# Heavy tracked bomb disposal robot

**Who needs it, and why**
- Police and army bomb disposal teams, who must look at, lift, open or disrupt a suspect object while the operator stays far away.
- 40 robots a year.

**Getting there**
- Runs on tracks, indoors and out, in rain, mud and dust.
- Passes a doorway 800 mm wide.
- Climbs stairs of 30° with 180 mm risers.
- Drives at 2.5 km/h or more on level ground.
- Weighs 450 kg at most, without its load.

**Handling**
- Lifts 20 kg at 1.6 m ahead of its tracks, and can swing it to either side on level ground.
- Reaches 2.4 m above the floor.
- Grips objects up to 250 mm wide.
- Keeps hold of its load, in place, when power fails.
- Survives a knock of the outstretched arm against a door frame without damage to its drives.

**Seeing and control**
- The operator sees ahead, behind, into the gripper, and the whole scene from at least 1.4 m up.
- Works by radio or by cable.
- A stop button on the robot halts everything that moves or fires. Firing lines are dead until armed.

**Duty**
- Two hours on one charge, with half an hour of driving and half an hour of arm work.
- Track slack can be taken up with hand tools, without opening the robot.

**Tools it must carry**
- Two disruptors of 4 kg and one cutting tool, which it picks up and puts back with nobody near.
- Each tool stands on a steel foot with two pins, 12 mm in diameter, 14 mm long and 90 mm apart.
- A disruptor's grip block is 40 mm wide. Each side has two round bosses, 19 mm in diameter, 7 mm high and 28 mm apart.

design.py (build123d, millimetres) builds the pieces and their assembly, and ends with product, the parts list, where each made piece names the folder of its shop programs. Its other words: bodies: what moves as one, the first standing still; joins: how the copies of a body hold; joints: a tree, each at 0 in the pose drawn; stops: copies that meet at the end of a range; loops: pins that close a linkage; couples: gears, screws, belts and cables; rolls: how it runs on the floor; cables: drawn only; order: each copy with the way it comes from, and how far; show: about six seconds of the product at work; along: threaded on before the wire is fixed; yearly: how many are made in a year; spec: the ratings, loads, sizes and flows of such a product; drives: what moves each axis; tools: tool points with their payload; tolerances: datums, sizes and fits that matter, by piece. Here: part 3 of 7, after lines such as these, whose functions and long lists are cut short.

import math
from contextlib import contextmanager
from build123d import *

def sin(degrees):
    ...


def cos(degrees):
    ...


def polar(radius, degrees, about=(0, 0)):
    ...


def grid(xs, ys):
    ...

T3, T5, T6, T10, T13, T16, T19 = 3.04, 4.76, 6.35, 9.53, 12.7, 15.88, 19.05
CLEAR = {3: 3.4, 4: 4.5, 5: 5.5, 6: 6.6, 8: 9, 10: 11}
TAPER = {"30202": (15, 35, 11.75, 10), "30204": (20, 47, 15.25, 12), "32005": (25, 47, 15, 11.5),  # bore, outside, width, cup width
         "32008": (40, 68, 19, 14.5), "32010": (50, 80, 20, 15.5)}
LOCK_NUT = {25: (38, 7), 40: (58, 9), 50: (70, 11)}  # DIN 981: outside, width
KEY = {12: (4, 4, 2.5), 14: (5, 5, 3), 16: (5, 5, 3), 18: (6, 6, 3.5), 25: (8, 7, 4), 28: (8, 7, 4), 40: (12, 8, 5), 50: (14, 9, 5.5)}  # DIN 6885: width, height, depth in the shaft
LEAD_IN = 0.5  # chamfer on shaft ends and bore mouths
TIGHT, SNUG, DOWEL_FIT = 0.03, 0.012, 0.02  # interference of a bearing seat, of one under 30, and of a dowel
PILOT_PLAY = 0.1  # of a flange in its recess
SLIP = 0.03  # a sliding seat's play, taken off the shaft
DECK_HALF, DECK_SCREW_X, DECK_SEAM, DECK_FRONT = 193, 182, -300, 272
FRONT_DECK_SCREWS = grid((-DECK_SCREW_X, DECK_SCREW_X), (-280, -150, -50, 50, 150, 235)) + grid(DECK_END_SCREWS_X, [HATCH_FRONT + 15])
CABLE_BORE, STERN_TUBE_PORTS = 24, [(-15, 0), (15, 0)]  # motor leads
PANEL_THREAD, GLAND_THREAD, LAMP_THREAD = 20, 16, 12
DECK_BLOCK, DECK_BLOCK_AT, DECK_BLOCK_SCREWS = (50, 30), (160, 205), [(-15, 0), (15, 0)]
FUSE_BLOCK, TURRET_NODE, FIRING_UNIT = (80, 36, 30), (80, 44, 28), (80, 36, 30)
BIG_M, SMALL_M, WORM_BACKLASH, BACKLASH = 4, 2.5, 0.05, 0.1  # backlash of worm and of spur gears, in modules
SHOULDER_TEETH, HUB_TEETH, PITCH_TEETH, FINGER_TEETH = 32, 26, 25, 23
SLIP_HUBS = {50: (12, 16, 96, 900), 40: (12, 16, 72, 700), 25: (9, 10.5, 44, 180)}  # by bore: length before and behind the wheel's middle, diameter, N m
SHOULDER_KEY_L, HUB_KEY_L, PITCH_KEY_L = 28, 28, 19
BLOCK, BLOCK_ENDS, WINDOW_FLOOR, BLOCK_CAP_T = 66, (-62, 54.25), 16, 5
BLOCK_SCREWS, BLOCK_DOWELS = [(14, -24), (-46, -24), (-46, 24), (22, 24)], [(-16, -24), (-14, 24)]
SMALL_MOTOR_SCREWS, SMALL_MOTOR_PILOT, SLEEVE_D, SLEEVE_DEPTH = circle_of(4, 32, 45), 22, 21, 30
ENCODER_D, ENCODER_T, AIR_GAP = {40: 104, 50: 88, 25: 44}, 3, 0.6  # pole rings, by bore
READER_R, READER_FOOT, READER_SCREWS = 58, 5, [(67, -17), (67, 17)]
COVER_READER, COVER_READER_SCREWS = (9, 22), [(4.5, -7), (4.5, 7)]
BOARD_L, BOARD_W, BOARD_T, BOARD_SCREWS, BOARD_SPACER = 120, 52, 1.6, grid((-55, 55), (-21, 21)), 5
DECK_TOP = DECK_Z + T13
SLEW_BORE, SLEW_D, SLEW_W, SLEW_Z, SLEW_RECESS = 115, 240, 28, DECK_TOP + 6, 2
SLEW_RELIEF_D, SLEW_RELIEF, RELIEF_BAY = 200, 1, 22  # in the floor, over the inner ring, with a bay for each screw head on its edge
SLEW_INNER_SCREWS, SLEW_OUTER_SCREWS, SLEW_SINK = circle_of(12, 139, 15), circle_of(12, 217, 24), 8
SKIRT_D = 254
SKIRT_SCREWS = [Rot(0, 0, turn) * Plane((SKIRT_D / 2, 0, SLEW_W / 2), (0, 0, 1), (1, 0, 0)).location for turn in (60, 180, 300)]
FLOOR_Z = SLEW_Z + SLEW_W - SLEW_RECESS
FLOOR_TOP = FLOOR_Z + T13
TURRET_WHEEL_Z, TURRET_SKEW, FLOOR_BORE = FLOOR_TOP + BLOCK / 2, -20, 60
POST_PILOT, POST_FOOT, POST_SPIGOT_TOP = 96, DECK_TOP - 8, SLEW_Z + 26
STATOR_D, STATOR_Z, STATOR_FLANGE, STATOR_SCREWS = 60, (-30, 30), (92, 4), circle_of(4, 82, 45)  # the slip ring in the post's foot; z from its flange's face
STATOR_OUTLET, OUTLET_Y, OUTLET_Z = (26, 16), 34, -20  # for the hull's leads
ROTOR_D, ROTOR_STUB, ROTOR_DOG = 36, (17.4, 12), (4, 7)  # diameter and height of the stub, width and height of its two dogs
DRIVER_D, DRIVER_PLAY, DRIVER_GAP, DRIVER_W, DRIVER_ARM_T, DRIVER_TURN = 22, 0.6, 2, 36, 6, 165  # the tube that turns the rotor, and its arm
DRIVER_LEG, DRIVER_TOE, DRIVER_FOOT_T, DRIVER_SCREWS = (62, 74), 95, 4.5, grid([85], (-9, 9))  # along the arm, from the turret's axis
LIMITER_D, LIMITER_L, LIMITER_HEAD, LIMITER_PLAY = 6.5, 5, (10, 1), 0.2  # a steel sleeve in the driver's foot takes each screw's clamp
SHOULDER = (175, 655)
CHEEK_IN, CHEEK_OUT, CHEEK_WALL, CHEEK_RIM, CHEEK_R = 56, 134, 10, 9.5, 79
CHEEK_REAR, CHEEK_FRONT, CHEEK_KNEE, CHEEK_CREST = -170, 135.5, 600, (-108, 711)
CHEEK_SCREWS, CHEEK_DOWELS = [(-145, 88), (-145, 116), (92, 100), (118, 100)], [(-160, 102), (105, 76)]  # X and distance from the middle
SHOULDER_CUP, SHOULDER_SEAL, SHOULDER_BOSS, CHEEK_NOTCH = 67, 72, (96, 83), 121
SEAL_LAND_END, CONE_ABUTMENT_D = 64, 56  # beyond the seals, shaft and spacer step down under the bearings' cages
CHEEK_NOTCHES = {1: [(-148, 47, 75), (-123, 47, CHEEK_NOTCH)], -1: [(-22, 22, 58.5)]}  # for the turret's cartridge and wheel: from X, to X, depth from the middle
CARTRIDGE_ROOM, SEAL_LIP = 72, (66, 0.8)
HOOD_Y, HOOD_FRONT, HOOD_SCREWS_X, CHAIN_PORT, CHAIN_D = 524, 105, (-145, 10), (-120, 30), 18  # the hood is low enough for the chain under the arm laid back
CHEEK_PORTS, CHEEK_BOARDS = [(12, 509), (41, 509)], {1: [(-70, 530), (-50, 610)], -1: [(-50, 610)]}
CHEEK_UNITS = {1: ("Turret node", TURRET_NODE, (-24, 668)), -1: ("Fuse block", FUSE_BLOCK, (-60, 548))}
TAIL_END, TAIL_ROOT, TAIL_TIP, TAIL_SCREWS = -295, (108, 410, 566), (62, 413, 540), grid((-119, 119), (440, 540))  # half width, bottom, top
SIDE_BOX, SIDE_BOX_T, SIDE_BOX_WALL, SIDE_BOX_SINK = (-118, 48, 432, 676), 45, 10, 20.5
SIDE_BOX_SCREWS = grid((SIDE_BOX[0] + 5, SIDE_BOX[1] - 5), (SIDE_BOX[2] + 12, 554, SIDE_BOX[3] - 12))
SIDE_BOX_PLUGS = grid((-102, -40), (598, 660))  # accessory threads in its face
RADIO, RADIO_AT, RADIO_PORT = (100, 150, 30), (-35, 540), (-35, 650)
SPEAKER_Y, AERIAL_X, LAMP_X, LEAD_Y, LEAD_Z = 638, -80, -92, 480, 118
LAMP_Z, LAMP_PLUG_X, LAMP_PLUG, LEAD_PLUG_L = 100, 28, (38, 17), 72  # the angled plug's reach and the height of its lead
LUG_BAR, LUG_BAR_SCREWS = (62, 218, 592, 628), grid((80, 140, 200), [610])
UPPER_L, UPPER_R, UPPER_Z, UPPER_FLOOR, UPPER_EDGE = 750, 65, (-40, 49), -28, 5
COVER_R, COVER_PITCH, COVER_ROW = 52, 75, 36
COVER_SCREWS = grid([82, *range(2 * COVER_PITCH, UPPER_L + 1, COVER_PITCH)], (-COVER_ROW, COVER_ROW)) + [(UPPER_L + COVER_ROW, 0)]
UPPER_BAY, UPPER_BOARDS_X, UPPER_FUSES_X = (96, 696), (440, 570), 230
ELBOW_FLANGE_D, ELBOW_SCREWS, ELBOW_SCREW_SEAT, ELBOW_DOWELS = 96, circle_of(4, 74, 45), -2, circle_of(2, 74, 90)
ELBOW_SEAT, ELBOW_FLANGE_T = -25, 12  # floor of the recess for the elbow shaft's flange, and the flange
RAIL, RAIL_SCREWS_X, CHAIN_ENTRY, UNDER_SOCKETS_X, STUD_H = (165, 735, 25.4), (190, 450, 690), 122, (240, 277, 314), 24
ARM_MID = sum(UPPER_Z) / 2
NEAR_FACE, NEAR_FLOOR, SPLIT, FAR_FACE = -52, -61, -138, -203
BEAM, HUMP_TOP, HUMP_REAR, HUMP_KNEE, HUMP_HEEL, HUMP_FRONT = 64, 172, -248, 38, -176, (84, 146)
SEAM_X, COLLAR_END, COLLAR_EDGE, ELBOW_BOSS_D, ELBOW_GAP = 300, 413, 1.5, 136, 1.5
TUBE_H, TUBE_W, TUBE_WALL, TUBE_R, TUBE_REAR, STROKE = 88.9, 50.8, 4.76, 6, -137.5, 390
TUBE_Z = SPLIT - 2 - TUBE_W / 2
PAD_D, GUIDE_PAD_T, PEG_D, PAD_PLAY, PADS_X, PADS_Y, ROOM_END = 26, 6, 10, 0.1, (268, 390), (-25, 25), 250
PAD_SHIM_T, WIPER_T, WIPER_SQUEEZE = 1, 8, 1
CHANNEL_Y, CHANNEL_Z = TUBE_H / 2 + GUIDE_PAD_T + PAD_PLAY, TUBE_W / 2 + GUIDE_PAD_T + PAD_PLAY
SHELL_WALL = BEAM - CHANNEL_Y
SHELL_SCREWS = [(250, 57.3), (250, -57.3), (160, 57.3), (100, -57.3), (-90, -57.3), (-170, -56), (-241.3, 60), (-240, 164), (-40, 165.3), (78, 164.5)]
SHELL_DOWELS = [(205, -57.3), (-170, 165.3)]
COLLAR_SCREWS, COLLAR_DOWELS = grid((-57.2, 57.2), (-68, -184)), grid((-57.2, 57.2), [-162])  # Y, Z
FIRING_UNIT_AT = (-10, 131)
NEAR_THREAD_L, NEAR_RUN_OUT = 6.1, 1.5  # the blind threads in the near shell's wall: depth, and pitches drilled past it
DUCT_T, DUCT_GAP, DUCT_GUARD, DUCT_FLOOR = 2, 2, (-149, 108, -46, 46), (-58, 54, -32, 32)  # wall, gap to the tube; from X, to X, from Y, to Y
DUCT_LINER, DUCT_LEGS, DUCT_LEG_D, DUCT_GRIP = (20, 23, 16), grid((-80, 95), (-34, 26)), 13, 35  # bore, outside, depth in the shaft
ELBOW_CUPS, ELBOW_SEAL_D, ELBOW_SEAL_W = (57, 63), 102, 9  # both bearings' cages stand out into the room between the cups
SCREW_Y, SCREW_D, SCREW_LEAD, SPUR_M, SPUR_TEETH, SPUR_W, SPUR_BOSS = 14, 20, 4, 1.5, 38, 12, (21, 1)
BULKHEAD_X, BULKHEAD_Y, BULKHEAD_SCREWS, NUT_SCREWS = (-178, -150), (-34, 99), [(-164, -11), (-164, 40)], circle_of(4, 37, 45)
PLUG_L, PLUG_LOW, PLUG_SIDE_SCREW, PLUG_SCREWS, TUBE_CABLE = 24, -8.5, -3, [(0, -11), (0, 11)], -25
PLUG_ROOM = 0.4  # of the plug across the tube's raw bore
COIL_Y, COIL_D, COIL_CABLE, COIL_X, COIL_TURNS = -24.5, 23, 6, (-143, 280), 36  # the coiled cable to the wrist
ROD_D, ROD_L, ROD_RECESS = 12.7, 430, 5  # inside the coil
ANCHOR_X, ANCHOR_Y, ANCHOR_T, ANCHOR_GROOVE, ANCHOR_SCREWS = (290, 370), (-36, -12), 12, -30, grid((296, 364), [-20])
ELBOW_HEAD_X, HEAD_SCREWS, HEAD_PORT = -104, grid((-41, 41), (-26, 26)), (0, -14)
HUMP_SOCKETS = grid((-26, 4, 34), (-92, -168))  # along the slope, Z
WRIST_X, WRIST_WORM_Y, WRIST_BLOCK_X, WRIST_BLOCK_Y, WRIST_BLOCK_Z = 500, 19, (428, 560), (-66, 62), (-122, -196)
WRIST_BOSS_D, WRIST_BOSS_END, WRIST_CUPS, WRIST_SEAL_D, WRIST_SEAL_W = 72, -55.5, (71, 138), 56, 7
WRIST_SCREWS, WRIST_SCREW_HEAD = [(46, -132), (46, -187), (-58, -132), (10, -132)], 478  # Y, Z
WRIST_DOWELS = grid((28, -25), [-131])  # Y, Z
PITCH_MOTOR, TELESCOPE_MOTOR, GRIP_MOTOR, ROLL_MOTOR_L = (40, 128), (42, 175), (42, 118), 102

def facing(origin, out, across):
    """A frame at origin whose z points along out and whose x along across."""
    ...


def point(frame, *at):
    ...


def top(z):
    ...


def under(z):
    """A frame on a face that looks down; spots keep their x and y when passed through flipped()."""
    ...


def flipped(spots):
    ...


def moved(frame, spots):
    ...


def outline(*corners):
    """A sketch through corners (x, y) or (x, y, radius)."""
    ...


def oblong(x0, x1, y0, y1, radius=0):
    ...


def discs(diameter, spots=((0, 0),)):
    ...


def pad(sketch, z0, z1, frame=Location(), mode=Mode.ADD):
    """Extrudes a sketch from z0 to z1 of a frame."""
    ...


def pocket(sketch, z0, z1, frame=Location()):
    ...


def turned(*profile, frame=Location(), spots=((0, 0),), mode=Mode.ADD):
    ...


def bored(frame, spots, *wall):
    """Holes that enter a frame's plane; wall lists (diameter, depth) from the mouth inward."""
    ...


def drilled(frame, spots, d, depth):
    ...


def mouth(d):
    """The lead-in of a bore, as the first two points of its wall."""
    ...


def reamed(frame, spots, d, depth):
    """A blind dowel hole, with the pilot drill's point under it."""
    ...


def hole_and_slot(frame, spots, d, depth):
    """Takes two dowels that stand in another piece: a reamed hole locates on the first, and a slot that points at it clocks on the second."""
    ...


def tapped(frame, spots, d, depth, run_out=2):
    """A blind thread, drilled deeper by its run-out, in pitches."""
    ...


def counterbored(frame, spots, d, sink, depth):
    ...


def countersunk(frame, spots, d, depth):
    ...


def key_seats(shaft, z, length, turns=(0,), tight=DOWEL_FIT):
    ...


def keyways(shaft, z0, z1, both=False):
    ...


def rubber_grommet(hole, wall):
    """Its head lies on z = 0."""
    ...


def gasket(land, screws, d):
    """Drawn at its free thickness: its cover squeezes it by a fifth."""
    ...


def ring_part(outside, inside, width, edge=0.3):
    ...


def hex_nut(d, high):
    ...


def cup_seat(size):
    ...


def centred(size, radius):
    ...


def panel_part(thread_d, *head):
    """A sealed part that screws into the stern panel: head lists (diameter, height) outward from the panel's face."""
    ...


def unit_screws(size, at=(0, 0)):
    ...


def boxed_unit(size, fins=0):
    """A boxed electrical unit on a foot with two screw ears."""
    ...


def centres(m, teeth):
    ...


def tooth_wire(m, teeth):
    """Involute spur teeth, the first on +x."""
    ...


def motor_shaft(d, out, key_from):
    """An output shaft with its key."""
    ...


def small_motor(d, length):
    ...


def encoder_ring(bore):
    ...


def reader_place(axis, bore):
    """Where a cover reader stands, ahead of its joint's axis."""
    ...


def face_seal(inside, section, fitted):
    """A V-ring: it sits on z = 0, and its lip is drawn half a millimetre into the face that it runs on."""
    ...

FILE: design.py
def make_driver_board():
    with BuildPart() as board:
        pad(oblong(-BOARD_L / 2, BOARD_L / 2, -BOARD_W / 2, BOARD_W / 2), 0, BOARD_T)
        drilled(top(BOARD_T), BOARD_SCREWS, 3.2, BOARD_T)
    return board.part


def make_board_spacer():
    return ring_part(6, 3.2, BOARD_SPACER)


def cartridge_seat(foot, wall, spots=BLOCK_SCREWS, hand=list, dowels_at=BLOCK_DOWELS):
    """Screw and dowel holes for a worm cartridge that stands on a wall; hand is flipped for the mirrored block."""
    countersunk(foot * under(-wall), flipped(hand(spots)), 8, wall)
    drilled(foot, hand(dowels_at), 6 - DOWEL_FIT, wall + 12)


# ---------------------------------------------------------------- turret

def make_front_deck():
    with BuildPart() as deck:
        pad(oblong(-DECK_HALF, DECK_HALF, DECK_SEAM, DECK_FRONT, 6), 0, T13)
        drilled(top(T13), [(0, 0)], POST_PILOT, T13)
        drilled(top(T13), SLEW_INNER_SCREWS, CLEAR[8], T13)
        countersunk(top(T13), FRONT_DECK_SCREWS, 8, T13)
        drilled(Pos(*DECK_BLOCK_AT, T13), DECK_BLOCK_SCREWS, 5, T13)
    return deck.part


def make_deck_block():
    with BuildPart() as block:
        pad(centred(DECK_BLOCK, 3), 0, T13)
        countersunk(top(T13), DECK_BLOCK_SCREWS, 5, T13)
    return block.part


def make_slewing_inner_ring():
    with BuildPart() as ring:
        turned((SLEW_BORE, 0, 1), (177.9, 0), (177.9, SLEW_W), (SLEW_BORE, SLEW_W, 1))
        drilled(top(SLEW_W), SLEW_INNER_SCREWS, 8, SLEW_W)
    return ring.part


def make_slewing_outer_ring():
    with BuildPart() as ring:
        turned((178, 0), (SLEW_D, 0, 1), (SLEW_D, SLEW_W, 1), (178, SLEW_W))
        counterbored(under(0), flipped(SLEW_OUTER_SCREWS), 8, SLEW_SINK, SLEW_W)
    return ring.part


def make_turret_skirt():
    """Keeps grit from the slewing ring; it ends just above the deck."""
    low, high = DECK_TOP + 1 - SLEW_Z, FLOOR_Z - 1 - SLEW_Z
    with BuildPart() as skirt:
        turned((SLEW_D + 0.1, low), (SKIRT_D, low, 1), (SKIRT_D, high, 1), (SLEW_D + 0.1, high, 1))
        for side in SKIRT_SCREWS:
            drilled(side, [(0, 0)], 4, 8)
    return skirt.part


def hub_seat(middle):
    """Along a fixed shaft: the slip hub's near and far face, the nut's seat and the shaft's end."""
    near, far = middle - SLIP_HUBS[40][0], middle + SLIP_HUBS[40][1]
    return near, far, far + ENCODER_T, far + ENCODER_T + LOCK_NUT[40][1] + 0.5


def open_key_seats(shaft, start, end, turns=(0, 180)):
    """Key seats that run out at the shaft's end; their round ends lie behind start."""
    start, beyond = start - math.copysign(KEY[shaft][0] / 2, end), end + math.copysign(20, end)
    key_seats(shaft, (start + beyond) / 2, abs(beyond - start), turns, tight=0)


POST = hub_seat(TURRET_WHEEL_Z)


def make_turret_post():
    """Hollow for the harness, with a seat for the slip ring in its foot; z is the height above the floor"""
    seat, roof = STATOR_D + PILOT_PLAY, POST_FOOT + STATOR_Z[1] + 1
    with BuildPart() as post:
        turned((seat, POST_FOOT, 1), (POST_PILOT - 0.6, POST_FOOT, 1), (POST_PILOT - 0.6, DECK_TOP), (158, DECK_TOP), (158, SLEW_Z), (SLEW_BORE - SLIP, SLEW_Z), (SLEW_BORE - SLIP, POST_SPIGOT_TOP, 1),
               (52, POST_SPIGOT_TOP), (52, POST[0], LEAD_IN), (40 - SLIP, POST[0]), (40 - SLIP, POST[3], 1.2), (CABLE_BORE, POST[3], 1), (CABLE_BORE, roof, 1), (seat, roof))
        drilled(top(SLEW_Z), SLEW_INNER_SCREWS, CLEAR[8], SLEW_Z - DECK_TOP)
        tapped(under(POST_FOOT), STATOR_SCREWS, 4, 8)
        open_key_seats(40, POST[1] - HUB_KEY_L, POST[3])
    return post.part


def rotor_body(play=0):
    """The outside of the slip ring's rotor within its stator."""
    (low, high), d = STATOR_Z, ROTOR_D + 2 * play
    return [(0, low + 3 - play), (d + 4, low + 3 - play), (d + 4, high - 6 + play), (d, high - 6 + play), (d, high)]


def make_turret_slip_ring_stator():
    (low, high), (flange, t) = STATOR_Z, STATOR_FLANGE
    with BuildPart() as stator:
        turned((0, low), (STATOR_D, low, 1), (STATOR_D, -t), (flange, -t, LEAD_IN), (flange, 0, LEAD_IN), (STATOR_D, 0), (STATOR_D, high, 1), (0, high))
        pad(centred(STATOR_OUTLET, 4), 0, OUTLET_Y, facing((0, 0, OUTLET_Z), (0, 1, 0), (1, 0, 0)))
        turned(*rotor_body(0.05), (0, high), mode=Mode.SUBTRACT)
        drilled(top(0), STATOR_SCREWS, CLEAR[4], t)
    return stator.part


def make_turret_slip_ring_rotor():
    """Its leads are potted into the end of its stub."""
    (stub, long), (wide, high), face = ROTOR_STUB, ROTOR_DOG, STATOR_Z[1]
    with BuildPart() as rotor:
        turned(*rotor_body(), (stub, face), (stub, face + long, 1), (0, face + long))
        pad(discs(DRIVER_D) & oblong(-DRIVER_D, DRIVER_D, -wide / 2, wide / 2), face, face + high)
    return rotor.part


def make_rotor_driver():
    """Stands on the turret's floor, reaches over the wheel and down the post, and turns the slip ring's rotor by its dogs. The leads rise inside it"""
    bore, slot, half = ROTOR_STUB[0] + DRIVER_PLAY, (ROTOR_DOG[0] + DRIVER_PLAY) / 2, DRIVER_W / 2
    tip, arm = POST_FOOT + STATOR_Z[1] + DRIVER_GAP, POST[3] + DRIVER_GAP
    (inner, outer), crown, instep = DRIVER_LEG, arm + DRIVER_ARM_T, FLOOR_TOP + DRIVER_FOOT_T
    with BuildPart() as driver:
        pad(outline((0, arm), (inner, arm, 4), (inner, FLOOR_TOP), (DRIVER_TOE, FLOOR_TOP), (DRIVER_TOE, instep), (outer, instep, 4), (outer, crown, 8), (0, crown)), -half, half, Plane.XZ.location)
        pad(discs(DRIVER_W), arm, crown)
        turned((0, tip), (DRIVER_D, tip, LEAD_IN), (DRIVER_D, arm), (0, arm))
        bored(top(crown), [(0, 0)], (bore + 4, 0), (bore, 4), (bore, crown - tip))
        pocket(outline((-slot - 1, 0), (slot + 1, 0), (slot, 1), (slot, ROTOR_DOG[1]), (-slot, ROTOR_DOG[1]), (-slot, 1)), -DRIVER_D, DRIVER_D, facing((0, 0, tip), (1, 0, 0), (0, 1, 0)))
        drilled(top(instep), DRIVER_SCREWS, LIMITER_D + LIMITER_PLAY, DRIVER_FOOT_T)
    return driver.part


def make_compression_limiter():
    head, t = LIMITER_HEAD
    with BuildPart() as sleeve:
        turned((CLEAR[4], -LIMITER_L), (LIMITER_D, -LIMITER_L, 0.2), (LIMITER_D, 0), (head, 0), (head, t), (CLEAR[4], t))
    return sleeve.part


TURRET_FOOT, FLOOR_WEB = Rot(0, 0, TURRET_SKEW) * Pos(0, -centres(BIG_M, HUB_TEETH)), T13 - SLEW_RECESS - SLEW_RELIEF
DRIVER_FRAME = Rot(0, 0, DRIVER_TURN)


def both_cheeks(spots):
    return spots + flipped(spots)


def make_turret_floor():
    """x ahead, y to the turret's left; a recess centres it on the slewing bearing's outer ring, and a relief clears the inner one."""
    with BuildPart() as floor:
        pad(oblong(CHEEK_REAR, CHEEK_FRONT, -CHEEK_OUT, CHEEK_OUT), 0, T13)
        pocket(discs(SLEW_D + 0.05), 0, SLEW_RECESS)
        with BuildSketch():
            Circle(SLEW_RELIEF_D / 2)
            for x, y in moved(TURRET_FOOT, BLOCK_SCREWS[:2]):
                SlotCenterPoint((x / 2, y / 2), (x, y), RELIEF_BAY)
        extrude(amount=SLEW_RECESS + SLEW_RELIEF, mode=Mode.SUBTRACT)
        face = top(T13)
        drilled(face, [(0, 0)], FLOOR_BORE, T13)
        drilled(face, SLEW_OUTER_SCREWS, 8, T13)
        drilled(face, READER_SCREWS + moved(DRIVER_FRAME, DRIVER_SCREWS), 4, T13)
        drilled(face, both_cheeks(CHEEK_DOWELS), 6 - DOWEL_FIT, T13)
        cartridge_seat(face * TURRET_FOOT, FLOOR_WEB)
        countersunk(under(0), both_cheeks(CHEEK_SCREWS), 8, T13)
    return floor.part


CHEEK_SLOPE = math.degrees(math.atan2(SHOULDER[1] - CHEEK_CREST[1], SHOULDER[0] - CHEEK_CREST[0]) + math.asin(CHEEK_R / math.dist(SHOULDER, CHEEK_CREST)))


def cheek_shape(inset=0, radius=0):
    """The cheek's outline, moved in by inset, with its inside corners rounded."""
    r, corner = CHEEK_R - inset, (radius,) if radius else ()
    rear, front, low = CHEEK_REAR + inset, CHEEK_FRONT - inset, FLOOR_TOP + 1.3 * inset
    crest = (CHEEK_CREST[0] + 0.6 * inset, CHEEK_CREST[1] - 0.95 * inset)
    return outline((rear, low, *corner), (front, low, *corner), (front, SHOULDER[1] - r, 10), (SHOULDER[0], SHOULDER[1] - r), polar(r, 90 + CHEEK_SLOPE, SHOULDER),
                   (*crest, *corner), (rear, CHEEK_KNEE - 0.27 * inset, *corner)) + discs(2 * r, [SHOULDER])


def crest_frame(x, z):
    """On the cheek's sloping top."""
    return facing((x, CHEEK_CREST[1] + (x - CHEEK_CREST[0]) * math.tan(math.radians(CHEEK_SLOPE)), z), (-sin(CHEEK_SLOPE), cos(CHEEK_SLOPE), 0), (cos(CHEEK_SLOPE), sin(CHEEK_SLOPE), 0))


RIM = CHEEK_RIM / 2
CHEEK_COVER_SCREWS = [*grid((CHEEK_REAR + RIM, CHEEK_FRONT - RIM), (FLOOR_TOP + 8, 500, 572)), (-20, FLOOR_TOP + 6), (CHEEK_CREST[0] + 3, CHEEK_CREST[1] - RIM),
                      tuple(point(crest_frame(35, 0), 0, 0, -RIM)[:2]), *[polar(CHEEK_R - RIM, angle, SHOULDER) for angle in (-90, 0, 90)]]
CHEEK_FLOOR = CHEEK_IN + CHEEK_WALL
SHOULDER_FEET = {side: facing((SHOULDER[0] - centres(BIG_M, SHOULDER_TEETH), SHOULDER[1], side * CHEEK_FLOOR), (0, 0, side), (0, 1, 0)) for side in (1, -1)}
SHOULDER_READER = reader_place(SHOULDER, 50)
TURRET_REAR = facing((CHEEK_REAR, 0, 0), (-1, 0, 0), (0, 0, 1))


def in_cheek(side, at):
    """A frame on a cheek's floor, z outward."""
    return Pos(*at) * (top(CHEEK_FLOOR) if side > 0 else under(-CHEEK_FLOOR))

def cheek(side):
    """A tub that opens outward, with a shoulder bearing and a worm cartridge on its floor."""
    between, seat, (lip, lip_t) = lambda a, b: sorted((side * a, side * b)), cup_seat("32010"), SEAL_LIP
    outward, spots = (top, list) if side > 0 else (lambda z: under(-z), flipped)
    foot, cup, seal = facing((0, FLOOR_TOP, 0), (0, -1, 0), (1, 0, 0)), SHOULDER_BOSS[1] - SHOULDER_CUP, SHOULDER_BOSS[1] - CHEEK_IN - lip_t
    with BuildPart() as tub:
        pad(cheek_shape(), *between(CHEEK_IN, CHEEK_OUT))
        pocket(cheek_shape(CHEEK_RIM, 10), *between(CHEEK_FLOOR, CHEEK_OUT))
        pad(discs(SHOULDER_BOSS[0], [SHOULDER]), *between(CHEEK_FLOOR, SHOULDER_BOSS[1]))
        bored(outward(SHOULDER_BOSS[1]), spots([SHOULDER]), *mouth(seat), (seat, cup), (SHOULDER_SEAL, cup), (SHOULDER_SEAL, seal), (lip, seal), (lip, seal + lip_t))
        tapped(outward(CHEEK_OUT), spots(CHEEK_COVER_SCREWS), 4, 8)
        drilled(outward(CHEEK_FLOOR), spots(grid(HOOD_SCREWS_X, [HOOD_Y + T13 / 2])), CLEAR[6], CHEEK_WALL)
        drilled(outward(CHEEK_FLOOR), spots(CHEEK_PORTS), CABLE_BORE, CHEEK_WALL)
        drilled(foot, [(x, side * z) for x, z in CHEEK_SCREWS], 8, 16)
        reamed(foot, [(x, side * z) for x, z in CHEEK_DOWELS], 6, 8.5)
        drilled(TURRET_REAR, [(z, y) for z, y in TAIL_SCREWS if z * side > 0], 4, CHEEK_RIM + 2)
        for x0, x1, z in CHEEK_NOTCHES[side]:
            pocket(oblong(x0, x1, FLOOR_TOP - 20, FLOOR_TOP + CARTRIDGE_ROOM, 10), *between(CHEEK_IN, z))
        for at in CHEEK_BOARDS[side]:
            tapped(in_cheek(side, at), BOARD_SCREWS, 3, 6.5)
        _, size, at = CHEEK_UNITS[side]
        tapped(in_cheek(side, at), unit_screws(size), 4, 6.2)
        cartridge_seat(SHOULDER_FEET[side], CHEEK_WALL, hand=flipped if side > 0 else list)
        if side > 0:
            drilled(crest_frame(LAMP_X, LAMP_Z), [(0, 0)], 8, CHEEK_RIM + 1)
            drilled(crest_frame(LAMP_PLUG_X, LAMP_Z), [(0, 0)], LAMP_THREAD, CHEEK_RIM + 1)
            drilled(TURRET_REAR, [(LEAD_Z, LEAD_Y)], LAMP_THREAD, CHEEK_RIM + 2)
    return tub.part


def make_right_cheek():
    return cheek(1)


def make_left_cheek():
    return cheek(-1)


def cover_shape():
    """It laps the edge of the turret's floor."""
    return cheek_shape() + oblong(CHEEK_REAR, CHEEK_FRONT, FLOOR_Z + 2, FLOOR_TOP + 1)


def make_cheek_gasket():
    return gasket(cover_shape() - cheek_shape(CHEEK_RIM, 10), CHEEK_COVER_SCREWS, 4)


def cheek_cover(with_box):
    with BuildPart() as cover:
        pad(cover_shape(), 0, T5)
        drilled(top(T5), CHEEK_COVER_SCREWS, CLEAR[4], T5)
        if with_box:
            drilled(top(T5), SIDE_BOX_SCREWS + unit_screws(RADIO, RADIO_AT), 4, T5)
            drilled(top(T5), LUG_BAR_SCREWS, 6, T5)
            drilled(top(T5), [RADIO_PORT], CABLE_BORE, T5)
        else:
            drilled(top(T5) * SHOULDER_READER, COVER_READER_SCREWS, CLEAR[3], T5)
    return cover.part


def make_right_cover():
    return cheek_cover(True)


def make_left_cover():
    return cheek_cover(False)


def make_lug_bar():
    """Takes accessory brackets."""
    with BuildPart() as bar:
        pad(oblong(*LUG_BAR, 12), 0, T6)
        drilled(top(T6), LUG_BAR_SCREWS, CLEAR[6], T6)
    return bar.part


HOOD_FRONT_SCREWS = grid([HOOD_FRONT - T13 / 2], (-35, 35))


def make_hood_top():
    """Ties the cheeks together; x ahead, y to the turret's left."""
    with BuildPart() as plate:
        pad(oblong(CHEEK_REAR, HOOD_FRONT, -CHEEK_IN, CHEEK_IN), 0, T13)
        drilled(top(T13), flipped([CHAIN_PORT]), CHAIN_D + 4, T13)
        countersunk(top(T13), HOOD_FRONT_SCREWS, 5, T13)
        for side in (1, -1):
            tapped(facing((0, side * CHEEK_IN, T13 / 2), (0, side, 0), (1, 0, 0)), grid(HOOD_SCREWS_X, [0]), 6, 13)
    return plate.part


def make_hood_front():
    """x across the turret, y up."""
    with BuildPart() as plate:
        pad(oblong(0.2 - CHEEK_IN, CHEEK_IN - 0.2, FLOOR_TOP + 0.2, HOOD_Y), 0, T13)
        tapped(facing((0, HOOD_Y, T13 / 2), (0, 1, 0), (1, 0, 0)), [(y, 0) for _, y in HOOD_FRONT_SCREWS], 5, 14)
    return plate.part


def make_tail_cover():
    """The tapered box over the turret motor; z points rearward."""
    long, wall = CHEEK_REAR - TAIL_END, 3
    section = lambda half, low, high, z, inset: top(z) * oblong(inset - half, half - inset, low + inset, high - inset, 8 - inset)
    with BuildPart() as cover:
        loft([section(*TAIL_ROOT, 0, 0), section(*TAIL_TIP, long, 0)])
        loft([section(*TAIL_ROOT, 0, wall), section(*TAIL_TIP, long - wall, wall)], mode=Mode.SUBTRACT)
        pad(tail_flange(), 0, 4)
        drilled(top(4), TAIL_SCREWS, CLEAR[4], 4)
    return cover.part


def tail_flange():
    """Its opening ends under the hood."""
    half, low, high = TAIL_ROOT
    return oblong(-127, 127, low, high, 6) - oblong(5 - half, half - 5, low + 6, HOOD_Y + 2, 5) - discs(LAMP_THREAD + 0.5, [(LEAD_Z, LEAD_Y)])


def make_tail_gasket():
    return gasket(tail_flange(), TAIL_SCREWS, 4)


SPEAKER_SEAT = facing((SIDE_BOX[0], SPEAKER_Y, SIDE_BOX_T / 2), (-1, 0, 0), (0, 1, 0))
LEAD_SEAT = facing((SIDE_BOX[0], LEAD_Y, SIDE_BOX_T / 2), (-1, 0, 0), (0, 1, 0))
AERIAL_SEAT = facing((AERIAL_X, SIDE_BOX[3], 16), (0, 1, 0), (1, 0, 0))


def side_box_room():
    x0, x1, y0, y1 = SIDE_BOX
    return oblong(x0 + SIDE_BOX_WALL, x1 - SIDE_BOX_WALL, y0 + 6, y1 - 6, 10)


def make_box_gasket():
    return gasket(oblong(*SIDE_BOX, 4) - side_box_room(), SIDE_BOX_SCREWS, 4)


def make_side_box():
    with BuildPart() as box:
        pad(oblong(*SIDE_BOX, 4), 0, SIDE_BOX_T)
        pocket(side_box_room(), 0, SIDE_BOX_T - 3)
        counterbored(top(SIDE_BOX_T), SIDE_BOX_SCREWS, 4, SIDE_BOX_SINK, SIDE_BOX_T)
        drilled(top(SIDE_BOX_T), SIDE_BOX_PLUGS, 4, 3)
        drilled(SPEAKER_SEAT, [(0, 0)], 10, SIDE_BOX_WALL)
        drilled(LEAD_SEAT, [(0, 0)], LAMP_THREAD, SIDE_BOX_WALL)
        drilled(AERIAL_SEAT, [(0, 0)], 6, 6)
    return box.part


def make_chain_grommet():
    return rubber_grommet(CHAIN_D + 4, T13)


def make_radio():
    return boxed_unit(RADIO, 8)


def make_loudspeaker():
    """Its stud points to -z; the cone looks along -y."""
    with BuildPart() as speaker:
        pad(oblong(-39, 39, -SIDE_BOX_T / 2, SIDE_BOX_T / 2 - 1, 4), 0, 78)
        turned((0, -10), (10, -10), (10, 0), (0, 0))
        front = facing((0, -SIDE_BOX_T / 2, 39), (0, -1, 0), (1, 0, 0))
        pocket(oblong(-30, 30, -30, 30, 8), -4, 0, front)
        turned((0, -4), (50, -4), (50, -12), (26, -14), (18, -7), (0, -6), frame=front, mode=Mode.SUBTRACT)
    return speaker.part


def make_aerial():
    with BuildPart() as aerial:
        turned((0, -6), (6, -6), (6, 0), (13, 0), (13, 36, 2), (7, 36), (6, 170, 1), (0, 170))
    return aerial.part


def make_turret_lamp():
    with BuildPart() as lamp:
        turned((0, -9), (8, -9), (8, 0), (22, 0), (22, 6), (14, 6), (14, 24), (0, 24))
        turned((0, -62), (46, -62, 6), (52, -30), (52, 26), (56, 26), (56, 34, 1), (46, 34), (44, 31), (0, 31), frame=facing((0, 0, 44), (cos(8), 0, sin(8)), (0, 1, 0)))
    return lamp.part


def make_lamp_plug():
    """An angled plug on its panel socket; the lead leaves toward -x."""
    reach, high = LAMP_PLUG
    with BuildPart() as plug_body:
        add(panel_part(LAMP_THREAD, (18, 0), (18, 4), (14, 4), (14, high)))
        turned((0, -9), (17, -9, 2), (17, 22), (14, 22), (14, reach - 8), (8, reach), (0, reach), frame=facing((0, 0, high), (-1, 0, 0), (0, 1, 0)))
    return plug_body.part


def make_lead_plug():
    """A straight plug on its panel socket, with a bend relief."""
    return panel_part(LAMP_THREAD, (16, 0), (16, 8), (18, 8, 1), (18, 38, 1), (15, 38), (15, 54), (9, LEAD_PLUG_L))


SHOULDER_WHEEL_Z = CHEEK_FLOOR + BLOCK / 2
SHOULDER_HUB = SHOULDER_WHEEL_Z + SLIP_HUBS[50][1]
SHOULDER_NUTS = (SHOULDER_HUB, SHOULDER_HUB + ENCODER_T)  # right, left
SHOULDER_END = 130


def make_shoulder_shaft():
    """A worm wheel drives each end"""
    with BuildPart() as shaft:
        turned((0, -SHOULDER_END), (50 - SLIP, -SHOULDER_END, 1.2), (50 - SLIP, UPPER_Z[1]), (60, UPPER_Z[1], LEAD_IN), (60, SEAL_LAND_END, 1), (CONE_ABUTMENT_D, SEAL_LAND_END),
               (CONE_ABUTMENT_D, SHOULDER_CUP + 1), (50 - SLIP, SHOULDER_CUP + 1), (50 - SLIP, SHOULDER_END, 1.2), (0, SHOULDER_END))
        key_seats(50, ARM_MID, 80, (0, 180))
        for side in (1, -1):
            open_key_seats(50, side * (SHOULDER_HUB - SHOULDER_KEY_L), side * SHOULDER_END)
    return shaft.part


def make_shoulder_spacer():
    """Faced to length when the bearings are set"""
    bore, land, end = 50.05, SEAL_LAND_END + UPPER_Z[0], SHOULDER_CUP + 0.95 + UPPER_Z[0]
    with BuildPart() as spacer:
        turned((bore, 0, LEAD_IN), (60, 0, LEAD_IN), (60, land, 1), (CONE_ABUTMENT_D, land), (CONE_ABUTMENT_D, end), (bore, end, LEAD_IN))
    return spacer.part


def make_shoulder_encoder_ring():
    return encoder_ring(50)


# ---------------------------------------------------------------- upper arm

def arm_edge(side):
    """The upper arm's top (1) or bottom (-1) face; x runs along the arm."""
    return facing((0, side * UPPER_R, ARM_MID), (0, side, 0), (1, 0, 0))


def make_upper_arm():
    far, near = UPPER_Z
    elbow, narrow = Pos(UPPER_L, 0), COVER_ROW - 6
    with BuildPart() as arm:
        with BuildSketch(Plane.XY.offset(far)):
            SlotCenterPoint((UPPER_L / 2, 0), (0, 0), 2 * UPPER_R)
        extrude(amount=near - far)
        chamfer(arm.edges().group_by(Axis.Z)[-1], UPPER_EDGE)
        pocket(oblong(*UPPER_BAY, -narrow, narrow, 10), UPPER_FLOOR, near)
        for x in range(2 * COVER_PITCH, UPPER_L - COVER_PITCH, COVER_PITCH):  # bays between the cover's screws
            pocket(oblong(x + 7, x + COVER_PITCH - 7, -COVER_R + 5, COVER_R - 5, 10), UPPER_FLOOR, near)
        pocket(oblong(UPPER_BAY[1] - 30, UPPER_L + 15, -15, 15, 10), ELBOW_SEAT + 6, near)
        for x in UPPER_BOARDS_X:
            tapped(Pos(x, 0, UPPER_FLOOR), BOARD_SCREWS, 3, 6.5)
        tapped(Pos(UPPER_FUSES_X, 0, UPPER_FLOOR), unit_screws(FUSE_BLOCK), 4, 6.2)
        bored(top(near), [(0, 0)], *mouth(50), (50, near - far))
        keyways(50, far, near, both=True)
        tapped(top(near), COVER_SCREWS, 5, 11)
        bored(elbow * under(far), [(0, 0)], *mouth(ELBOW_FLANGE_D), (ELBOW_FLANGE_D, ELBOW_SEAT - far))
        drilled(elbow * top(near), [(0, 0)], CABLE_BORE, near - far)
        counterbored(elbow * top(near), ELBOW_SCREWS, 10, near - ELBOW_SCREW_SEAT, near - ELBOW_SEAT)
        reamed(elbow * under(ELBOW_SEAT), ELBOW_DOWELS, 8, 11)
        drilled(arm_edge(1), [(CHAIN_ENTRY, 0)], CHAIN_D + 4, UPPER_R - narrow)
        tapped(arm_edge(1), grid(RAIL_SCREWS_X, [0]), 4, 8)
        tapped(arm_edge(-1), grid(UNDER_SOCKETS_X, [0]), 8, 11)
    return arm.part


def arm_cover_shape():
    return oblong(60, UPPER_L, -COVER_R, COVER_R) + discs(2 * COVER_R, [(UPPER_L, 0)]) - discs(2 * CHEEK_R + 3)


def make_arm_gasket():
    return gasket(arm_cover_shape() - oblong(*UPPER_BAY, 6 - COVER_ROW, COVER_ROW - 6, 10), COVER_SCREWS, 5)


def make_arm_cover():
    with BuildPart() as cover:
        pad(arm_cover_shape(), 0, T5)
        countersunk(top(T5), COVER_SCREWS, 5, T5)
    return cover.part


def make_arm_rail():
    """Accessory leads are clipped along it."""
    with BuildPart() as rail:
        pad(oblong(RAIL[0], RAIL[1], -RAIL[2] / 2, RAIL[2] / 2), 0, T6)
        countersunk(top(T6), grid(RAIL_SCREWS_X, [0]), 4, T6)
    return rail.part


def make_arm_stud():
    with BuildPart() as stud:
        turned((0, -9), (8, -9), (8, 0), (12, 0), (12, 3), (15, 3), (15, STUD_H, 1.5), (0, STUD_H))
    return stud.part


# ---------------------------------------------------------------- elbow housing and telescope

def across(x):
    """A plane across the forearm that looks ahead; its spots are (Y, Z)."""
    return facing((x, 0, 0), (1, 0, 0), (0, 1, 0))


def housing_shape():
    return outline((HUMP_REAR, HUMP_TOP, 3), (HUMP_REAR, HUMP_KNEE, 20), (HUMP_HEEL, -BEAM, 12), (SEAM_X, -BEAM), (SEAM_X, BEAM), (HUMP_FRONT[1], BEAM, 10), (HUMP_FRONT[0], HUMP_TOP, 6))


def housing_room(front):
    rear, high = HUMP_REAR + SHELL_WALL, HUMP_TOP - SHELL_WALL
    return outline((rear, high, 10), (rear, HUMP_KNEE + 4.3, 10), (HUMP_HEEL + 7, -CHANNEL_Y, 10), (front, -CHANNEL_Y, 10), (front, CHANNEL_Y, 10), (HUMP_FRONT[1] - 7.8, CHANNEL_Y), (HUMP_FRONT[0] - 7.8, high, 10))


def pad_seats(x):
    """Where the pads stand round the tube, each looking at it: top, bottom, and two far and two near, which take its twist."""
    return [facing((x, y * CHANNEL_Y, TUBE_Z), (0, -y, 0), (1, 0, 0)) for y in (1, -1)] + [facing((x, y, TUBE_Z + z * CHANNEL_Z), (0, 0, -z), (1, 0, 0)) for z in (-1, 1) for y in PADS_Y]


ELBOW_FOOT = facing((0, centres(BIG_M, HUB_TEETH), NEAR_FLOOR), (0, 0, -1), (1, 0, 0))
ELBOW_HEAD = facing((ELBOW_HEAD_X, HUMP_TOP, (NEAR_FACE + FAR_FACE) / 2), (0, 1, 0), (1, 0, 0))
HUMP_SLOPE = facing((sum(HUMP_FRONT) / 2, (HUMP_TOP + BEAM) / 2, 0), (HUMP_TOP - BEAM, HUMP_FRONT[1] - HUMP_FRONT[0], 0), (HUMP_FRONT[0] - HUMP_FRONT[1], HUMP_TOP - BEAM, 0))


def shell_fittings(z0, z1):
    """The holes for the collar, the camera head and the sockets that fall in one half of the housing."""
    tapped(across(SEAM_X), [s for s in COLLAR_SCREWS if z0 < s[1] < z1], 6, 14)
    drilled(ELBOW_HEAD, [s for s in HEAD_SCREWS if z0 < point(ELBOW_HEAD, *s, 0)[2] < z1], 5, SHELL_WALL)
    drilled(ELBOW_HEAD, [s for s in [HEAD_PORT] if z0 < point(ELBOW_HEAD, *s, 0)[2] < z1], 10, SHELL_WALL)
    drilled(HUMP_SLOPE, [s for s in HUMP_SOCKETS if z0 < s[1] < z1], LAMP_THREAD, SHELL_WALL + 1)


def make_near_shell():
    """The gear case: it carries both elbow bearings, the worm cartridge, the cable duct and the firing unit."""
    boss_end, seat, inner_end, wall = UPPER_Z[0] - ELBOW_GAP, cup_seat("32008"), -78, NEAR_FACE - NEAR_FLOOR
    with BuildPart() as shell:
        pad(housing_shape(), SPLIT, NEAR_FACE)
        pad(discs(ELBOW_BOSS_D) & oblong(-100, 100, -BEAM, 100), NEAR_FACE, boss_end)
        pocket(housing_room(ROOM_END) + discs(2 * READER_R + 1), SPLIT, NEAR_FLOOR)
        pad(discs(84) & oblong(-50, 50, -50, centres(BIG_M, HUB_TEETH) - BLOCK / 2 - 0.3), inner_end, NEAR_FLOOR)
        pocket(oblong(ROOM_END - 20, SEAM_X + 20, -CHANNEL_Y, CHANNEL_Y), SPLIT, TUBE_Z + CHANNEL_Z)
        bored(top(boss_end), [(0, 0)], *mouth(seat), (seat, ELBOW_CUPS[0] + boss_end), (60, ELBOW_CUPS[0] + boss_end), (60, ELBOW_CUPS[1] + boss_end))
        bored(under(inner_end), [(0, 0)], *mouth(seat), (seat, -ELBOW_CUPS[1] - inner_end))
        pocket(discs(ELBOW_SEAL_D + 14) - discs(ELBOW_SEAL_D), UPPER_Z[0] - ELBOW_SEAL_W, boss_end)
        drilled(ELBOW_FOOT * under(NEAR_FLOOR - boss_end), flipped(BLOCK_SCREWS[2:3]), 20, boss_end - NEAR_FACE)  # the third screw lies under the boss
        cartridge_seat(ELBOW_FOOT, wall, BLOCK_SCREWS[:3], dowels_at=BLOCK_DOWELS[:1])
        reamed(ELBOW_FOOT, BLOCK_DOWELS[1:], 6 - DOWEL_FIT, 8)  # blind, under the seal's seat
        tapped(under(NEAR_FLOOR), READER_SCREWS + flipped(unit_screws(FIRING_UNIT, FIRING_UNIT_AT) + DUCT_LEGS), 4, NEAR_THREAD_L, NEAR_RUN_OUT)
        tapped(under(SPLIT), flipped(SHELL_SCREWS), 5, 12)
        reamed(under(SPLIT), flipped(SHELL_DOWELS), 6 - DOWEL_FIT, 10)
        for pad_seat in pad_seats(PADS_X[0])[4:]:
            reamed(pad_seat, [(0, 0)], PEG_D, 7)
        shell_fittings(SPLIT, NEAR_FACE)
    return shell.part


def make_far_shell():
    """The channel in which the tube slides."""
    floor = TUBE_Z - CHANNEL_Z
    with BuildPart() as shell:
        pad(housing_shape(), FAR_FACE, SPLIT)
        pocket(housing_room(SEAM_X + 30), floor, SPLIT)
        counterbored(under(FAR_FACE), flipped(SHELL_SCREWS), 5, SPLIT - FAR_FACE - 20, SPLIT - FAR_FACE)
        countersunk(under(FAR_FACE), flipped(BULKHEAD_SCREWS), 6, floor - FAR_FACE)
        hole_and_slot(top(SPLIT), SHELL_DOWELS, 6, 8)
        reamed(across(SEAM_X), COLLAR_DOWELS, 6 - DOWEL_FIT, 10)
        for seat in pad_seats(PADS_X[0])[:4]:
            drilled(seat, [(0, 0)], PEG_D, SHELL_WALL)
        shell_fittings(FAR_FACE, SPLIT)
    return shell.part


COLLAR_BACK = across(SEAM_X) * under(0)


def make_guide_collar():
    with BuildPart() as collar:
        pad(oblong(-BEAM, BEAM, FAR_FACE, NEAR_FACE), SEAM_X, COLLAR_END, across(0))
        chamfer(collar.edges().group_by(Axis.X)[0] + collar.edges().group_by(Axis.X)[-1], COLLAR_EDGE)
        pocket(oblong(-CHANNEL_Y, CHANNEL_Y, TUBE_Z - CHANNEL_Z, TUBE_Z + CHANNEL_Z, 10), SEAM_X, COLLAR_END, across(0))
        pocket(oblong(-46, 46, SPLIT + 16, NEAR_FACE - 6, 10), SEAM_X, SEAM_X + 74, across(0))
        counterbored(across(COLLAR_END), COLLAR_SCREWS, 6, 85, COLLAR_END - SEAM_X)
        hole_and_slot(COLLAR_BACK, flipped(COLLAR_DOWELS), 6, 8)
        for seat in pad_seats(PADS_X[1])[:4]:
            drilled(seat, [(0, 0)], PEG_D, SHELL_WALL)
        for seat in pad_seats(PADS_X[1])[4:]:
            reamed(seat, [(0, 0)], PEG_D, 7)
    return collar.part


def make_guide_pad():
    """Its peg is pressed into the wall, and the tube keeps it there"""
    with BuildPart() as button:
        turned((0, -5.5), (PEG_D + 0.08, -5.5, LEAD_IN), (PEG_D + 0.08, PAD_SHIM_T), (PAD_D, PAD_SHIM_T), (PAD_D, GUIDE_PAD_T, 1), (0, GUIDE_PAD_T))
    return button.part


def make_pad_shim():
    """Peeled until the tube slides without play"""
    return ring_part(PAD_D, PEG_D + 0.5, PAD_SHIM_T, 0.05)


def make_tube_wiper():
    """In the collar's mouth, drawn into the tube that it wipes"""
    half_h, half_w = TUBE_H / 2 - WIPER_SQUEEZE, TUBE_W / 2 - WIPER_SQUEEZE
    with BuildPart() as wiper:
        pad(oblong(-CHANNEL_Y, CHANNEL_Y, -CHANNEL_Z, CHANNEL_Z, 10) - oblong(-half_h, half_h, -half_w, half_w, TUBE_R - WIPER_SQUEEZE), 0, WIPER_T)
    return wiper.part


ELBOW_WHEEL_Z = BLOCK / 2 - NEAR_FLOOR
ELBOW = hub_seat(ELBOW_WHEEL_Z)


def make_elbow_shaft():
    """z is the distance to the arm's left; hollow for the harness"""
    back, face = -ELBOW_SEAT, ELBOW_FLANGE_T - ELBOW_SEAT
    with BuildPart() as shaft:
        turned((CABLE_BORE, back, 1), (ELBOW_FLANGE_D - PILOT_PLAY, back, 1), (ELBOW_FLANGE_D - PILOT_PLAY, face, LEAD_IN), (50, face), (50, face + 1), (40 + TIGHT, face + 1), (40 + TIGHT, ELBOW_CUPS[0]),
               (40 - SLIP, ELBOW_CUPS[0] + 1), (40 - SLIP, ELBOW[3], 1.2), (CABLE_BORE, ELBOW[3], 1))
        drilled(top(face), ELBOW_SCREWS, 10, face - back)
        drilled(top(face), ELBOW_DOWELS, 8 - DOWEL_FIT, face - back)
        open_key_seats(40, ELBOW[1] - HUB_KEY_L, ELBOW[3])
    return shaft.part


DUCT_Z = (-ELBOW[3] - 1.5, TUBE_Z + TUBE_W / 2 + DUCT_GAP)  # its faces toward the shaft's end and toward the tube


def make_cable_duct():
    """Stands in the gear case. Its liner and floor keep the leads off the turning shaft and its nut, and its guard keeps them from the sliding tube"""
    (near, far), (bore, outside, deep), (x0, x1, y0, y1) = DUCT_Z, DUCT_LINER, DUCT_FLOOR
    with BuildPart() as duct:
        pad(oblong(*DUCT_FLOOR), near - DUCT_T, near)
        turned((0, near), (outside, near), (outside, deep - ELBOW[3], LEAD_IN), (0, deep - ELBOW[3]))
        drilled(top(deep - ELBOW[3]), [(0, 0)], bore, deep + 2 * DUCT_T)
        fillet(duct.edges().filter_by(GeomType.CIRCLE).sort_by(Axis.Z)[0], 3)
        pad(oblong(x0, x1, y0, y0 + DUCT_T) + oblong(x0, 0, y1 - DUCT_T, y1), far, near)
        pad(oblong(*DUCT_GUARD, 4), far, far + DUCT_T)
        pad(discs(DUCT_LEG_D, DUCT_LEGS), far, NEAR_FLOOR)
        counterbored(under(far), flipped(DUCT_LEGS), 4, NEAR_FLOOR - DUCT_GRIP - far, NEAR_FLOOR - far)
        drilled(under(far), flipped([(COIL_X[0] + 1, COIL_Y)]), 8, DUCT_T)
    return duct.part


def make_elbow_seal():
    return face_seal(ELBOW_SEAL_D, 6, ELBOW_SEAL_W)


FLANGE_X = WRIST_BLOCK_X[0] - T13
TUBE_AXIS = facing((0, 0, TUBE_Z), (1, 0, 0), (0, 1, 0))


TUBE_NEAR = facing((0, TUBE_W / 2, 0), (0, 1, 0), (0, 0, 1))  # its spots are the forearm's X and Y


def plug_faces():
    """The tube's top and its two sides, each with the spots of the plug's screws."""
    middle = TUBE_REAR + PLUG_L / 2
    sides = [(facing((PLUG_SIDE_SCREW, side * TUBE_W / 2, middle), (0, side, 0), (0, 0, 1)), [(0, 0)]) for side in (1, -1)]
    return [(facing((TUBE_H / 2, 0, middle), (1, 0, 0), (0, 0, 1)), PLUG_SCREWS), *sides]


def make_telescope_tube():
    """z runs along the forearm, x is up."""
    half_h, half_w = TUBE_H / 2, TUBE_W / 2
    with BuildPart() as tube:
        pad(oblong(-half_h, half_h, -half_w, half_w, TUBE_R) - oblong(TUBE_WALL - half_h, half_h - TUBE_WALL, TUBE_WALL - half_w, half_w - TUBE_WALL, TUBE_R - TUBE_WALL), TUBE_REAR, FLANGE_X)
        for face, spots in plug_faces():
            countersunk(face, spots, 5, TUBE_WALL)
        countersunk(TUBE_NEAR, ANCHOR_SCREWS, 4, TUBE_WALL)
    return tube.part


def make_cable_anchor():
    """Clamps the coiled cable's moving end against the tube's wall, which is z = 0"""
    wide = COIL_CABLE + 0.35
    with BuildPart() as anchor:
        pad(oblong(*ANCHOR_X, *ANCHOR_Y), -ANCHOR_T, 0)
        pocket(oblong(*ANCHOR_X, ANCHOR_GROOVE - wide / 2, ANCHOR_GROOVE + wide / 2), 0.2 - COIL_CABLE, 0)
        drilled(top(0), ANCHOR_SCREWS, 4, ANCHOR_T)
    return anchor.part


def make_cable_rod():
    """Stands in the coiled cable, and keeps it from the screw and from the tube's end"""
    with BuildPart() as rod:
        pad(discs(ROD_D), 0, ROD_L)
        tapped(under(0), [(0, 0)], 6, 15)
    return rod.part


def make_tube_flange():
    """Welded to the tube's front; x is up and y the forearm's Z"""
    near, far = WRIST_BLOCK_Z
    with BuildPart() as flange:
        pad(outline((52, near, 3), (52, far, 3), (-50, far, 3), (-50, near - 30), (-66, near - 22, 3), (-66, near, 3)), 0, T13)
        motor = Pos(WRIST_WORM_Y, TUBE_Z, T13)
        drilled(motor, [(0, 0)], SMALL_MOTOR_PILOT, T13)
        countersunk(motor, SMALL_MOTOR_SCREWS, 4, T13)
        drilled(top(T13), [(TUBE_CABLE, TUBE_Z - 11)], 12, T13)
        drilled(top(T13), WRIST_SCREWS, 6, T13)
        drilled(top(T13), WRIST_DOWELS, 6 - DOWEL_FIT, T13)
    return flange.part


def make_tube_plug():
    """Carries the screw's nut, and leaves the tube's lower part open for the coiled cable"""
    half_h, half_w = TUBE_H / 2 - TUBE_WALL - 0.05, (TUBE_W - PLUG_ROOM) / 2 - TUBE_WALL
    with BuildPart() as plug:
        pad(outline((PLUG_LOW, -half_w), (half_h, -half_w, 4), (half_h, half_w, 4), (PLUG_LOW, half_w)), TUBE_REAR, TUBE_REAR + PLUG_L)
        bored(under(TUBE_REAR), [(SCREW_Y, 0)], *mouth(28), (28, PLUG_L))
        tapped(Pos(SCREW_Y, 0) * under(TUBE_REAR), NUT_SCREWS, 4, 6)
        for face, spots in plug_faces():
            tapped(face * top(-TUBE_WALL - 0.05), spots, 5, 9)
    return plug.part


NUT_X = (TUBE_REAR - 6, TUBE_REAR + 26)
SPUR_X = BULKHEAD_X[0] - SPUR_BOSS[1] - SPUR_W
MOTOR_Y, TELESCOPE_MOTOR_X = SCREW_Y + SPUR_M * SPUR_TEETH, BULKHEAD_X[0] + 10
SCREW_CUPS = (BULKHEAD_X[0] + TAPER["30202"][2], BULKHEAD_X[1] - TAPER["30202"][2])


def make_lead_screw():
    """With its machined end and a stop collar at each end of the stroke."""
    stop = NUT_X[1] + STROKE
    with BuildPart() as screw:
        turned((0, SPUR_X - 9), (12, SPUR_X - 9, 1), (12, SPUR_X + 0.5), (14 - SLIP, SPUR_X + 0.5), (14 - SLIP, BULKHEAD_X[0] + 0.5), (15 - SLIP, BULKHEAD_X[0] + 0.5), (15 - SLIP, SCREW_CUPS[1]),
               (15 + SNUG, SCREW_CUPS[1] + 1), (15 + SNUG, BULKHEAD_X[1]), (24, BULKHEAD_X[1]), (24, NUT_X[0]),
               (SCREW_D, NUT_X[0]), (SCREW_D, stop), (26, stop), (26, stop + 6, 1), (0, stop + 6))
        key_seats(14, SPUR_X + 6.3, 10)
    return screw.part

def make_lead_nut():
    with BuildPart() as nut:
        turned((SCREW_D + 0.1, NUT_X[0]), (47, NUT_X[0]), (47, TUBE_REAR), (27.95, TUBE_REAR), (27.95, NUT_X[1], LEAD_IN), (SCREW_D + 0.1, NUT_X[1]))
        countersunk(under(NUT_X[0]), NUT_SCREWS, 4, TUBE_REAR - NUT_X[0])
    return nut.part


def make_screw_nut():
    return hex_nut(12, 6)


def make_spur_gear():
    """Its boss bears on the bearing's cone alone, and keeps the teeth off the bulkhead"""
    long = SPUR_W + SPUR_BOSS[1]
    with BuildPart() as gear:
        pad(Face(tooth_wire(SPUR_M, SPUR_TEETH)), 0, SPUR_W)
        pad(discs(SPUR_BOSS[0]), SPUR_W, long)
        drilled(top(long), [(0, 0)], 14, long)
        keyways(14, 0, long)
    return gear.part


def make_screw_bulkhead():
    """Holds the screw's thrust bearings and the motor; z runs along the forearm, x is up"""
    (rear, front), seat = BULKHEAD_X, cup_seat("30202")
    with BuildPart() as block:
        pad(oblong(*BULKHEAD_Y, -CHANNEL_Z, TUBE_W / 2), rear, front)
        bored(top(front), [(SCREW_Y, 0)], *mouth(seat), (seat, front - SCREW_CUPS[1]), (29, front - SCREW_CUPS[1]), (29, front - SCREW_CUPS[0]))
        bored(under(rear), [(SCREW_Y, 0)], *mouth(seat), (seat, SCREW_CUPS[0] - rear))
        drilled(top(front), [(COIL_Y, 0)], ROD_D + 0.1, ROD_RECESS)
        countersunk(under(rear), [(COIL_Y, 0)], 6, front - rear)
        bored(top(front), [(MOTOR_Y, 0)], (43, 0), (43, front - TELESCOPE_MOTOR_X), (SMALL_MOTOR_PILOT, front - TELESCOPE_MOTOR_X), (SMALL_MOTOR_PILOT, front - rear))
        countersunk(Pos(MOTOR_Y, 0) * under(rear), SMALL_MOTOR_SCREWS, 4, TELESCOPE_MOTOR_X - rear)
        tapped(facing((0, -CHANNEL_Z, 0), (0, -1, 0), (1, 0, 0)), [(y, x) for x, y in BULKHEAD_SCREWS], 6, 12)
    return block.part


def make_telescope_motor():
    return small_motor(*TELESCOPE_MOTOR)


def make_telescope_motor_shaft():
    return motor_shaft(14, TELESCOPE_MOTOR_X - SPUR_X, 11)


def make_firing_socket():
    with BuildPart() as socket:
        turned((0, -SHELL_WALL), (LAMP_THREAD, -SHELL_WALL), (LAMP_THREAD, 0), (20, 0), (20, 3), (16, 3), (16, 7), (19, 7), (19, 17, 2), (0, 17))
    return socket.part


def make_lead_clip():
    """A saddle over a lead of 4, which runs along x."""
    with BuildPart() as clip:
        pad(centred((14, 22), 2), 0, 1.5)
        pad(outline((-5, 0), (5, 0), (5, 7, 3), (-5, 7, 3)), -5, 5, Plane.YZ.location)
        pocket(oblong(-7, 7, -2.4, 2.4), 0, 4.6)
    return clip.part


# ---------------------------------------------------------------- wrist

WRIST_Y = WRIST_WORM_Y - centres(SMALL_M, PITCH_TEETH)
PITCH_WORM = facing((WRIST_X, WRIST_WORM_Y, TUBE_Z), (1, 0, 0), (0, -1, 0))
PITCH_CONES = (WRIST_CUPS[0] - TAPER["32005"][2], WRIST_CUPS[1] + TAPER["32005"][2])
PITCH_HUB = (-TUBE_Z - SLIP_HUBS[25][0], -TUBE_Z + SLIP_HUBS[25][1])
PITCH_NUT = PITCH_HUB[1] + ENCODER_T
PITCH_END = PITCH_NUT + LOCK_NUT[25][1] + 1
PITCH_READER, WRIST_BACK = reader_place((WRIST_X, WRIST_Y), 25), across(WRIST_BLOCK_X[0]) * under(0)
